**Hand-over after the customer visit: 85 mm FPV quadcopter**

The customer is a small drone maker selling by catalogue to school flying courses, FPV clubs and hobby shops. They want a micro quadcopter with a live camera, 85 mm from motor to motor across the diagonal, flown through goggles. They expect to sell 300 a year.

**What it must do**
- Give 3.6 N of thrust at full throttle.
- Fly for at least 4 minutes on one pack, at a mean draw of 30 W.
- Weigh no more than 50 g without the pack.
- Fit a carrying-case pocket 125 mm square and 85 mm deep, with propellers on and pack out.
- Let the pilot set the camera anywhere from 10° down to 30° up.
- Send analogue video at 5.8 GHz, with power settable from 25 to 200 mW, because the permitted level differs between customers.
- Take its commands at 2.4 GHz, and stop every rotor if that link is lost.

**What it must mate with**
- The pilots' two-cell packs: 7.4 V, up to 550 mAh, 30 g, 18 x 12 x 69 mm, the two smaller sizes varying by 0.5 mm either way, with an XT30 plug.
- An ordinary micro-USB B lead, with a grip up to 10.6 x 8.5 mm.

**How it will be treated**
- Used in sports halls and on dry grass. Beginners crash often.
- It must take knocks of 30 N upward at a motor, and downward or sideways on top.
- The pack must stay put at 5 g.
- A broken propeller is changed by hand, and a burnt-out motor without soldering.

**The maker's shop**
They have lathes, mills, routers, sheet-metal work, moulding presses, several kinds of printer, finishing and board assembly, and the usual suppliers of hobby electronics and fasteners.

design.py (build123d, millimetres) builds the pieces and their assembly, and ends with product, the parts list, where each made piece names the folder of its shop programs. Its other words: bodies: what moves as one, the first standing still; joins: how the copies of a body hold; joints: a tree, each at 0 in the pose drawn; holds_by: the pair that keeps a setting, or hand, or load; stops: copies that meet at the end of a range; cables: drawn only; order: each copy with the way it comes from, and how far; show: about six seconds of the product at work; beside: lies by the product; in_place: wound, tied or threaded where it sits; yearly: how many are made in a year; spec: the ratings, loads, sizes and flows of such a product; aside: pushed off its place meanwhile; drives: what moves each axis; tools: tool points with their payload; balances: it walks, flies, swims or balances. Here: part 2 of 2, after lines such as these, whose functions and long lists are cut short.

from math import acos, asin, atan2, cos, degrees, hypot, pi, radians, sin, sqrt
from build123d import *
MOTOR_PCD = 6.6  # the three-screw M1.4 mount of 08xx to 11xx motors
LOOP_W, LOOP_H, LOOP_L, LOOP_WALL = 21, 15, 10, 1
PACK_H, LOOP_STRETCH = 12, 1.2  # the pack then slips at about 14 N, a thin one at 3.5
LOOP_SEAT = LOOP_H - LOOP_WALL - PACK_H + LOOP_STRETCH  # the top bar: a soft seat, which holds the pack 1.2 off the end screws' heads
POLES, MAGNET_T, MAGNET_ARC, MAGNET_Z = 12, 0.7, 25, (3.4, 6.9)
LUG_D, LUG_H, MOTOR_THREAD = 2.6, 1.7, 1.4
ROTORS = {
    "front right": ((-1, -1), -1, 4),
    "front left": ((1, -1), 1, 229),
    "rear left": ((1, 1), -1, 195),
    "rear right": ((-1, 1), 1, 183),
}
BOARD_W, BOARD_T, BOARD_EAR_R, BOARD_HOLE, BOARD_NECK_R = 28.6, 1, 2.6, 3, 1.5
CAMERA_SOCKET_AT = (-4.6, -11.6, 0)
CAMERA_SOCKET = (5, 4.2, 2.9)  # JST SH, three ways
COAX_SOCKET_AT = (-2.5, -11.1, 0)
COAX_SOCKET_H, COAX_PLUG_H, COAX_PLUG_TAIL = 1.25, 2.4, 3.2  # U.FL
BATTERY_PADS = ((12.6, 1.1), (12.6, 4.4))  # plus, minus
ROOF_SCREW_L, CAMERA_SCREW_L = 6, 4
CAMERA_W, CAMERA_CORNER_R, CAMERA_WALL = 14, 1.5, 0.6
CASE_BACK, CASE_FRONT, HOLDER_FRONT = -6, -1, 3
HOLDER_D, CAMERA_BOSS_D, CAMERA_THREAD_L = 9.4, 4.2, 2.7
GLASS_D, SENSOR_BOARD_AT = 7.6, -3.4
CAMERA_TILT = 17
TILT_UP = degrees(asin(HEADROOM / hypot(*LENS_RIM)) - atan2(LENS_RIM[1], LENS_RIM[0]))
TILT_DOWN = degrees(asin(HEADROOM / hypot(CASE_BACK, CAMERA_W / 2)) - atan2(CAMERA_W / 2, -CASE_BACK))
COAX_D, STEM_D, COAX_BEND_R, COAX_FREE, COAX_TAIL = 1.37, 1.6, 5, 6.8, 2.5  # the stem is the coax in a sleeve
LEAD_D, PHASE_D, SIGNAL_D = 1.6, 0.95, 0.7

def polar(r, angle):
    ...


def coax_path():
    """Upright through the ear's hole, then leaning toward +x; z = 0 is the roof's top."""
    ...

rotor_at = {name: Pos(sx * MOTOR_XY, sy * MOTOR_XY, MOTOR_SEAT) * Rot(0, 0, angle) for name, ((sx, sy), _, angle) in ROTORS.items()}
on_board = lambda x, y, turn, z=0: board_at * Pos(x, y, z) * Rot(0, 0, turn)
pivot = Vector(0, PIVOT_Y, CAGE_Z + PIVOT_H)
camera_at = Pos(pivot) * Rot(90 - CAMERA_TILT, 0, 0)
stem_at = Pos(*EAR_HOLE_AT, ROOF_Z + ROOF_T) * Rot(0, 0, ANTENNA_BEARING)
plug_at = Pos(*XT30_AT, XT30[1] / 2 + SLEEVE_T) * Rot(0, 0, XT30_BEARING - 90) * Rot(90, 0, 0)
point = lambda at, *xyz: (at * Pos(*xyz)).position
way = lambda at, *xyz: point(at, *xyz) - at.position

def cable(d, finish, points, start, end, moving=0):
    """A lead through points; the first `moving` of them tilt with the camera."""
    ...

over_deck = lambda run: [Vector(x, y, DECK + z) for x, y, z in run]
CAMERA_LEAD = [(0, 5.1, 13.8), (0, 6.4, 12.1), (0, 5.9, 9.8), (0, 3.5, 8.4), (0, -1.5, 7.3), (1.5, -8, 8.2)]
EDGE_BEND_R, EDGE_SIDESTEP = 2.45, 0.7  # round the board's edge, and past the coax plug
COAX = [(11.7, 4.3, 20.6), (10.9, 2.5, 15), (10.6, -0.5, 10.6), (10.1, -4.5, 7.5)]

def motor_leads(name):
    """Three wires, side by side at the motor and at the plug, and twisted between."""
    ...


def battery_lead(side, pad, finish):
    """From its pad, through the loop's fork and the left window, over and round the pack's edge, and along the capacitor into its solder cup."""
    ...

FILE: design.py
def camera_lead(wire, finish):
    """A slack loop behind the camera, then over the board and round its edge."""
    plug = on_board(*CAMERA_SOCKET_AT) * Pos(-wire, -CAMERA_SOCKET[1] / 2 - 1.2, -CAMERA_SOCKET[2] / 2)
    points = [point(camera_at, -wire, -4, SENSOR_BOARD_AT), point(camera_at, -wire, -4, CASE_BACK - 1), *[p - Vector(wire, 0, 0) for p in over_deck(CAMERA_LEAD)],
              point(plug, -EDGE_SIDESTEP, 3.5, 2 * EDGE_BEND_R),
              *[point(plug, -EDGE_SIDESTEP * (270 - a) / 180, y, z + EDGE_BEND_R) for a in range(90, 271, 30) for y, z in [polar(EDGE_BEND_R, a)]]]
    return cable(SIGNAL_D, finish, points, way(camera_at, 0, 0, -1), way(plug, 0, 1, 0), moving=2)


coax_plug_at = on_board(*COAX_SOCKET_AT, BOARD_T)
coax = cable(COAX_D, "black rubber", [point(stem_at, *coax_path()[0]), *over_deck(COAX), point(coax_plug_at, COAX_PLUG_TAIL, 0, COAX_PLUG_H - COAX_D / 2)],
             (0, 0, -1), way(coax_plug_at, -1, 0, 0))

MOTOR = "brushless outrunner motor 1103, 11000 KV, 2S, 9 slots 12 poles, sensorless"
CAMERA = "FPV nano camera 14 mm, 1/3 inch sensor, 5 V 0.5 W"
ANTENNA = "lollipop antenna 5.8 GHz, circular, on coax"
PICOBLADE = "PicoBlade 1.25 mm socket, 3 ways, upright"
XT30_PLUG = "XT30U male plug 15 A, 30 A peak"
KV, PEAK_AMPS, LASTING_AMPS, TOP_RPM = 11000, 9, 4.5, 50000
TORQUE_PER_AMP = 60 / (2 * pi * KV)
male = lambda d, pitch, length: [{"male": True, "d": d, "pitch": pitch, "from": [0, 0, 0], "to": [0, 0, -length]}]
copies = lambda piece, numbers: [f"{piece}-{n}" for n in numbers]
FOUR = range(1, 5)
propellers = ["Propeller CW-1", "Propeller CCW-1", "Propeller CW-2", "Propeller CCW-2"]
fixed_parts = lambda n: [f"{p}-{n}" for p in ("Motor base", "Motor stator", "Motor winding", "Motor lead sleeve")] + copies("Bearing outer ring", (2 * n - 1, 2 * n))
turning_parts = lambda n: ([f"{p}-{n}" for p in ("Motor shaft", "Rotor cap", "Rotor ring", "Shaft shim", "Shaft clip")]
                           + copies("Bearing inner ring", (2 * n - 1, 2 * n)) + copies("Rotor magnet", range(POLES * (n - 1) + 1, POLES * n + 1)))
camera_parts = ["Camera case-1", "Camera lens-1", "Lens glass-1", "Camera sensor-1"]
antenna_parts = ["Antenna cap-1", "Antenna base-1", "Antenna element-1", "Antenna stem-1"]
lead_parts = ["Battery plug-1", "Plug pin-1", "Plug pin-2", "Capacitor-1", "Plug sleeve-1"]
under_board = [*copies("Motor socket", FOUR), "USB socket-1", "Camera socket-1"]
socket_pins = copies("Socket pin", range(1, 13))
ABOVE, BELOW = [0, 0, 1], [0, 0, -1]
put = lambda what, side, travel: {"put": what, "from": list(side), "travel": travel}
spin = lambda turns: {f"{name} rotor": turn * 360 * turns for name, (_, turn, _) in ROTORS.items()}

product = {
    "name": "85 mm micro FPV quadcopter drone",
    "yearly": 300,
    "balances": True,
    "pieces": {
        "Frame plate": {"folder": "frame_plate", "material": "aluminium 7075-T6", "finish": "#1c1c1e anodised aluminium"},
        "Battery loop": {"folder": "battery_loop", "material": "TPU", "finish": "#0a9fd8 plastic"},  # 95 Shore A; no printer here takes it, so it is moulded
        "Camera cage": {"folder": "camera_cage", "material": "PA12", "finish": "#0a9fd8 plastic"},
        "Roof": {"folder": "roof", "material": "PA12", "finish": "#0a9fd8 plastic"},
        "Rotor guard": {"folder": "rotor_guard", "material": "PA12", "finish": "#0a9fd8 plastic"},
        "Propeller CW": {"bought": "propeller 2023, 2 inch, three blades, 1.5 mm shaft, clockwise", "material": "PC", "finish": "#bdf000 plastic", "grams": 0.7},
        "Propeller CCW": {"bought": "propeller 2023, 2 inch, three blades, 1.5 mm shaft, anticlockwise", "material": "PC", "finish": "#bdf000 plastic", "grams": 0.7},
        "Flight board": {"folder": "flight_board", "material": "FR4", "finish": "black plastic"},
        "Motor base": {"bought": MOTOR, "material": "aluminium 6061-T6", "finish": "#a81c28 paint", "grams": 0.33, "threads": [
            {"male": False, "d": MOTOR_THREAD, "pitch": 0.3, "from": [*polar(MOTOR_PCD / 2, 120 * k), 0], "to": [*polar(MOTOR_PCD / 2, 120 * k), LUG_H]} for k in range(3)]},
        "Motor stator": {"bought": MOTOR, "material": "electrical steel M270-35A", "finish": "#3f7a3a paint", "grams": 0.9},
        "Motor winding": {"bought": MOTOR, "material": "copper", "finish": "copper", "grams": 0.6},
        "Motor lead sleeve": {"bought": MOTOR, "material": "PVC", "finish": "black plastic", "grams": 0.03},
        "Bearing outer ring": {"bought": MOTOR, "material": "bearing steel 100Cr6", "finish": "steel", "grams": 0.09},
        "Bearing inner ring": {"bought": MOTOR, "material": "bearing steel 100Cr6", "finish": "steel", "grams": 0.03},
        "Motor shaft": {"bought": MOTOR, "material": "stainless steel 420", "finish": "stainless steel", "grams": 0.2},
        "Rotor cap": {"bought": MOTOR, "material": "aluminium 6061-T6", "finish": "#a81c1c paint", "grams": 0.3},
        "Rotor ring": {"bought": MOTOR, "material": "steel C45", "finish": "#26282c paint", "grams": 0.54},
        "Rotor magnet": {"bought": MOTOR, "material": "neodymium", "finish": "nickel", "grams": 0.048},
        "Shaft shim": {"bought": MOTOR, "material": "brass C260", "finish": "brass", "grams": 0.004},
        "Shaft clip": {"bought": MOTOR, "material": "spring steel", "finish": "blackened steel", "grams": 0.01},
        "Motor screw": {"bought": "pan head screw M1.4x5, thread lock", "material": "steel", "finish": "blackened steel", "grams": 0.09, "threads": male(MOTOR_THREAD, 0.3, 5)},
        "End stack screw": {"bought": "ISO4762 M2x12", "finish": "blackened steel"},
        "Side stack screw": {"bought": "ISO4762 M2x16", "finish": "blackened steel"},
        "Stack nut": {"bought": "ISO4032 M2", "material": "PA6", "finish": "black plastic", "grams": 0.02},
        "Grommet": {"bought": "M2 damping grommet 4.5 x 7", "material": "rubber", "finish": "black rubber", "grams": 0.09},
        "Roof screw": {"bought": "wafer head thread-forming screw 2 x 6", "material": "stainless steel 304", "finish": "stainless steel", "grams": 0.2, "threads": male(2, -0.6, ROOF_SCREW_L)},
        "Camera screw": {"bought": "pan head screw M2x4, nylon patch", "material": "stainless steel 304", "finish": "stainless steel", "grams": 0.16, "threads": male(2, 0.4, CAMERA_SCREW_L)},
        "Motor socket": {"bought": PICOBLADE, "material": "PA6", "finish": "#ece6d6 plastic", "grams": 0.06},
        "Socket pin": {"bought": PICOBLADE, "material": "phosphor bronze", "finish": "nickel", "grams": 0.007},
        "Motor plug": {"bought": "PicoBlade 1.25 mm plug, 3 ways", "material": "PA6", "finish": "white plastic", "grams": 0.06},
        "USB socket": {"bought": "micro USB B socket, upright", "material": "stainless steel 304", "finish": "nickel", "grams": 0.3},
        "Camera socket": {"bought": "JST SH 1 mm socket, 3 ways", "material": "PA6", "finish": "#ece6d6 plastic", "grams": 0.07},
        "Camera plug": {"bought": "JST SH 1 mm plug, 3 ways", "material": "PA6", "finish": "white plastic", "grams": 0.04},
        "Coax socket": {"bought": "U.FL socket", "material": "brass C260", "finish": "brass", "grams": 0.02},
        "Coax plug": {"bought": "U.FL plug", "material": "brass C260", "finish": "nickel", "grams": 0.06},
        "Receiver aerial": {"bought": "Molex 47948 chip aerial 2.4 GHz, 3 x 3 x 4", "material": "PPS-GF40", "finish": "copper", "grams": 0.06},
        "Camera case": {"bought": CAMERA, "material": "ABS", "finish": "black plastic", "grams": 0.8, "threads": [
            {"male": False, "d": 2, "pitch": 0.4, "from": [side * CAMERA_W / 2, 0, 0], "to": [side * (CAMERA_W / 2 - CAMERA_THREAD_L), 0, 0]} for side in (-1, 1)]},
        "Camera lens": {"bought": CAMERA, "material": "ABS", "finish": "black plastic", "grams": 1.3},
        "Lens glass": {"bought": CAMERA, "material": "glass", "finish": "#08080c clear", "grams": 0.1},
        "Camera sensor": {"bought": CAMERA, "material": "FR4", "finish": "#1a1a1a plastic", "grams": 0.7},
        "Antenna cap": {"bought": ANTENNA, "material": "PC", "finish": "#1c1612 clear", "grams": 0.75},
        "Antenna base": {"bought": ANTENNA, "material": "PC", "finish": "#2e2a28 plastic", "grams": 0.25},
        "Antenna element": {"bought": ANTENNA, "material": "copper", "finish": "copper", "grams": 0.25},
        "Antenna stem": {"bought": ANTENNA, "material": "copper", "finish": "black plastic", "grams": 0.15},
        "Cable tie": {"bought": "cable tie 2.5 mm", "material": "PA6", "finish": "white plastic", "grams": 0.1},
        "Battery plug": {"bought": XT30_PLUG, "material": "PA6", "finish": "#f0a41c plastic", "grams": 0.45},
        "Plug pin": {"bought": XT30_PLUG, "material": "brass C360", "finish": "brass", "grams": 0.25},
        "Capacitor": {"bought": "low-ESR capacitor 100 uF 16 V, 5 x 7", "material": "aluminium 1050-H14", "finish": "#202428 plastic", "grams": 0.35},
        "Plug sleeve": {"bought": "heat-shrink tube 12 mm", "material": "PVC", "finish": "black rubber", "grams": 0.35},
    },
    "bodies": {
        "frame": ["Frame plate-1"],
        **{f"{name} rotor": turning_parts(n) + [propellers[n - 1]] for n, name in zip(FOUR, ROTORS)},
        "camera": camera_parts + copies("Camera screw", (1, 2)),
    },
    "joins": [
        *[[propellers[n - 1], f"Motor shaft-{n}", "press"] for n in FOUR],
        *[[socket, "Flight board-1", "solder"] for socket in under_board + ["Coax socket-1", "Receiver aerial-1"]],
        *[[f"Motor plug-{n}", f"Motor socket-{n}", "press"] for n in FOUR],  # held by contacts and a small detent
        ["Camera plug-1", "Camera socket-1", "press"],  # held by contacts and a small detent
        ["Coax plug-1", "Coax socket-1", "press"],  # snaps into a groove
        ["Cable tie-1", "Roof-1", "tie"],
        ["Cable tie-1", "Antenna stem-1", "tie"],
        *[["Capacitor-1", pin, "solder"] for pin in copies("Plug pin", (1, 2))],
        ["Plug sleeve-1", "Battery plug-1", "crimp"],  # shrunk on with heat
    ],
    "joints": [
        *[{"name": f"{name} rotor", "type": "hinge", "on": "frame", "moves": f"{name} rotor", "at": list(at.position), "axis": ABOVE} for name, at in rotor_at.items()],
        # From 15 degrees down to 35 up. Each screw clamps a wall against the camera's side; the walls spring enough to take up the print's scatter.
        {"name": "camera tilt", "type": "hinge", "on": "frame", "moves": "camera", "at": list(pivot), "axis": [-1, 0, 0],
         "range": [round(-TILT_DOWN - CAMERA_TILT, 1), round(TILT_UP - CAMERA_TILT, 1)], "holds_by": ["Camera screw-1", "Camera cage-1"]},
    ],
    "stops": [
        {"joint": "camera tilt", "at": round(TILT_UP - CAMERA_TILT, 1), "between": ["Camera lens-1", "Roof-1"]},
        {"joint": "camera tilt", "at": round(-TILT_DOWN - CAMERA_TILT, 1), "between": ["Camera case-1", "Roof-1"]},
    ],
    "drives": [{"joint": f"{name} rotor", "by": [f"Motor stator-{n}", f"Rotor ring-{n}"], "rated": round(LASTING_AMPS * TORQUE_PER_AMP, 4),
                "peak": round(PEAK_AMPS * TORQUE_PER_AMP, 4), "speed": 6 * TOP_RPM} for n, name in zip(FOUR, ROTORS)],
    "tools": [{"on": "Battery loop-1", "at": [0, 0, LOOP_H - LOOP_SEAT - PACK_H / 2], "payload_kg": 0.03}],  # the pilot's pack
    # Rails
    #   VBAT   the pilot's 2S pack, 7.4 V (8.4 full), 3.5 A hovering, 30 A for seconds at full throttle: XT30, 100 uF, thin-wall 20 AWG to J1.
    #          It feeds the bridges and their gate drivers. The XT30 is the switch; disarming, or a lost radio link, stops all four motors.
    #          No fuse: U1 warns of a low pack. The rotors' wash cools the board; on the bench U1 shuts the video amplifier off when it is hot.
    #   +5V    step-down U7 from VBAT, 1 A: camera 0.1 A, video amplifier U6 0.3 A, regulators U8 and U10 0.3 A.
    #   +3V3   regulator U8, 0.25 A, from +5V through D1 or from USB through D3: controller U1, gyro U2, receiver U3, overlay U4, transmitter U5 and its oscillator U15.
    #   +3V3_MOTORS   regulator U10 from +5V, 0.03 A: the motor controllers, which USB alone does not wake.
    # Motors: 4.5 A lasting, 9 A peak, each on three 26 AWG leads and a keyed plug. No encoder or brake: the controller reads the back voltage, and cuts a motor that stands still for 0.1 s.
    #   The 1.25 mm plugs are sold for 1 A. As on all such craft they carry 2 A in a hover and the peak in bursts, in the rotors' wash.
    #   front right  controller U11, gate driver U21, Q1 to Q6, J6        front left  U12, U22, Q7 to Q12, J7
    #   rear left    U13, U23, Q13 to Q18, J8                             rear right  U14, U24, Q19 to Q24, J9
    # Sensors and radios
    #   camera   black, red and yellow 30 AWG (ground, +5V, video) to J3, then overlay U4, transmitter U5, amplifier U6 (25 to 200 mW) and low-pass
    #   video antenna   coax to J4;   receiver aerial   on the board at J5, to U3
    #   gyro and accelerometer U2   on the board, SPI to U1;   pack voltage   divider to U1
    "cables": [
        *[lead for name in ROTORS for lead in motor_leads(name)],
        battery_lead(1, BATTERY_PADS[0], "#c8201c plastic"),
        battery_lead(-1, BATTERY_PADS[1], "black rubber"),
        *[camera_lead(wire, finish) for wire, finish in ((-1, "black rubber"), (0, "#c8201c plastic"), (1, "yellow rubber"))],
        coax,
    ],
    "beside": lead_parts,
    "order": [
        {"put": ["Frame plate-1"]},
        put(copies("End stack screw", (1, 2)), BELOW, 16),
        {"group": "board", "steps": [
            {"put": ["Flight board-1"]},
            put(under_board + socket_pins, BELOW, 8),
            put(["Coax socket-1", "Receiver aerial-1"], ABOVE, 8),
            put(copies("Grommet", FOUR), BELOW, 8)]},
        {"group": "lead", "steps": [
            {"put": ["Battery plug-1", "Plug pin-1", "Plug pin-2"]},
            put(["Capacitor-1"], way(plug_at, 0, 0, 1), 8),
            put(["Plug sleeve-1"], way(plug_at, 0, 0, 1), 30)]},
        put(["@lead"], (1, 0, 0), 30),  # soldered to the bare board, and passed down through the left window ahead of it
        put(["@board"], ABOVE, 20),
        put(copies("Rotor guard", FOUR), ABOVE, 15),  # after the board, which has only 0.2 to spare between the hoops
        *[put(fixed_parts(n) + turning_parts(n), ABOVE, 15) for n in FOUR],
        put(copies("Motor screw", range(1, 13)), BELOW, 8),
        put(copies("Motor plug", FOUR), BELOW, 10),
        put(["Battery loop-1"], BELOW, 10),  # the battery leads are pressed into its fork as it comes
        {**put(copies("Side stack screw", (1, 2)), BELOW, 20), "aside": {part: [10, -10, 0] for part in lead_parts}},  # the plug swings on its leads
        {"group": "top", "steps": [
            {"put": ["Camera cage-1"]},
            put(camera_parts, ABOVE, 20),
            put(["Camera screw-1"], (-1, 0, 0), 8),
            put(["Camera screw-2"], (1, 0, 0), 8),
            put(["Roof-1"], ABOVE, 8),
            put(copies("Roof screw", FOUR), ABOVE, 10),
            put(antenna_parts, ABOVE, 10)]},
        put(["Coax plug-1"], ABOVE, 6),  # it hangs from the top on its coax, which is pushed down through the ear for this
        put(["@top"], ABOVE, 25),
        put(["Camera plug-1"], way(on_board(*CAMERA_SOCKET_AT), 0, -1, 0), 8),
        put(copies("Stack nut", FOUR), ABOVE, 8),
        {"put": ["Cable tie-1"], "in_place": "tied"},
        put(propellers, ABOVE, 10),
    ],
    "show": [
        {"move": {"camera tilt": 16}, "seconds": 0.8},
        {"move": {"camera tilt": -17}, "seconds": 0.8},
        {"move": {"camera tilt": 0}, "seconds": 0.5},
        {"move": spin(1), "seconds": 1.2},
        {"move": spin(8), "seconds": 3, "steady": True},
    ],
    "spec": {"grams": 52,
             "volts": 7.4, "watts": 30,  # the mean of a flight
             "loads": [*[{"on": propeller, "newtons": 0.9, "way": ABOVE} for propeller in propellers],  # full thrust
                       {"on": "Battery loop-1", "newtons": 1.5, "way": BELOW, "at": [0, 0, LOOP_WALL]},  # the pack at 5 g
                       {"on": "Motor base-1", "newtons": 30, "way": ABOVE}, {"on": "Roof-1", "newtons": 30, "way": BELOW}, {"on": "Roof-1", "newtons": 30, "way": [1, 0, 0]}]},  # knocks
}
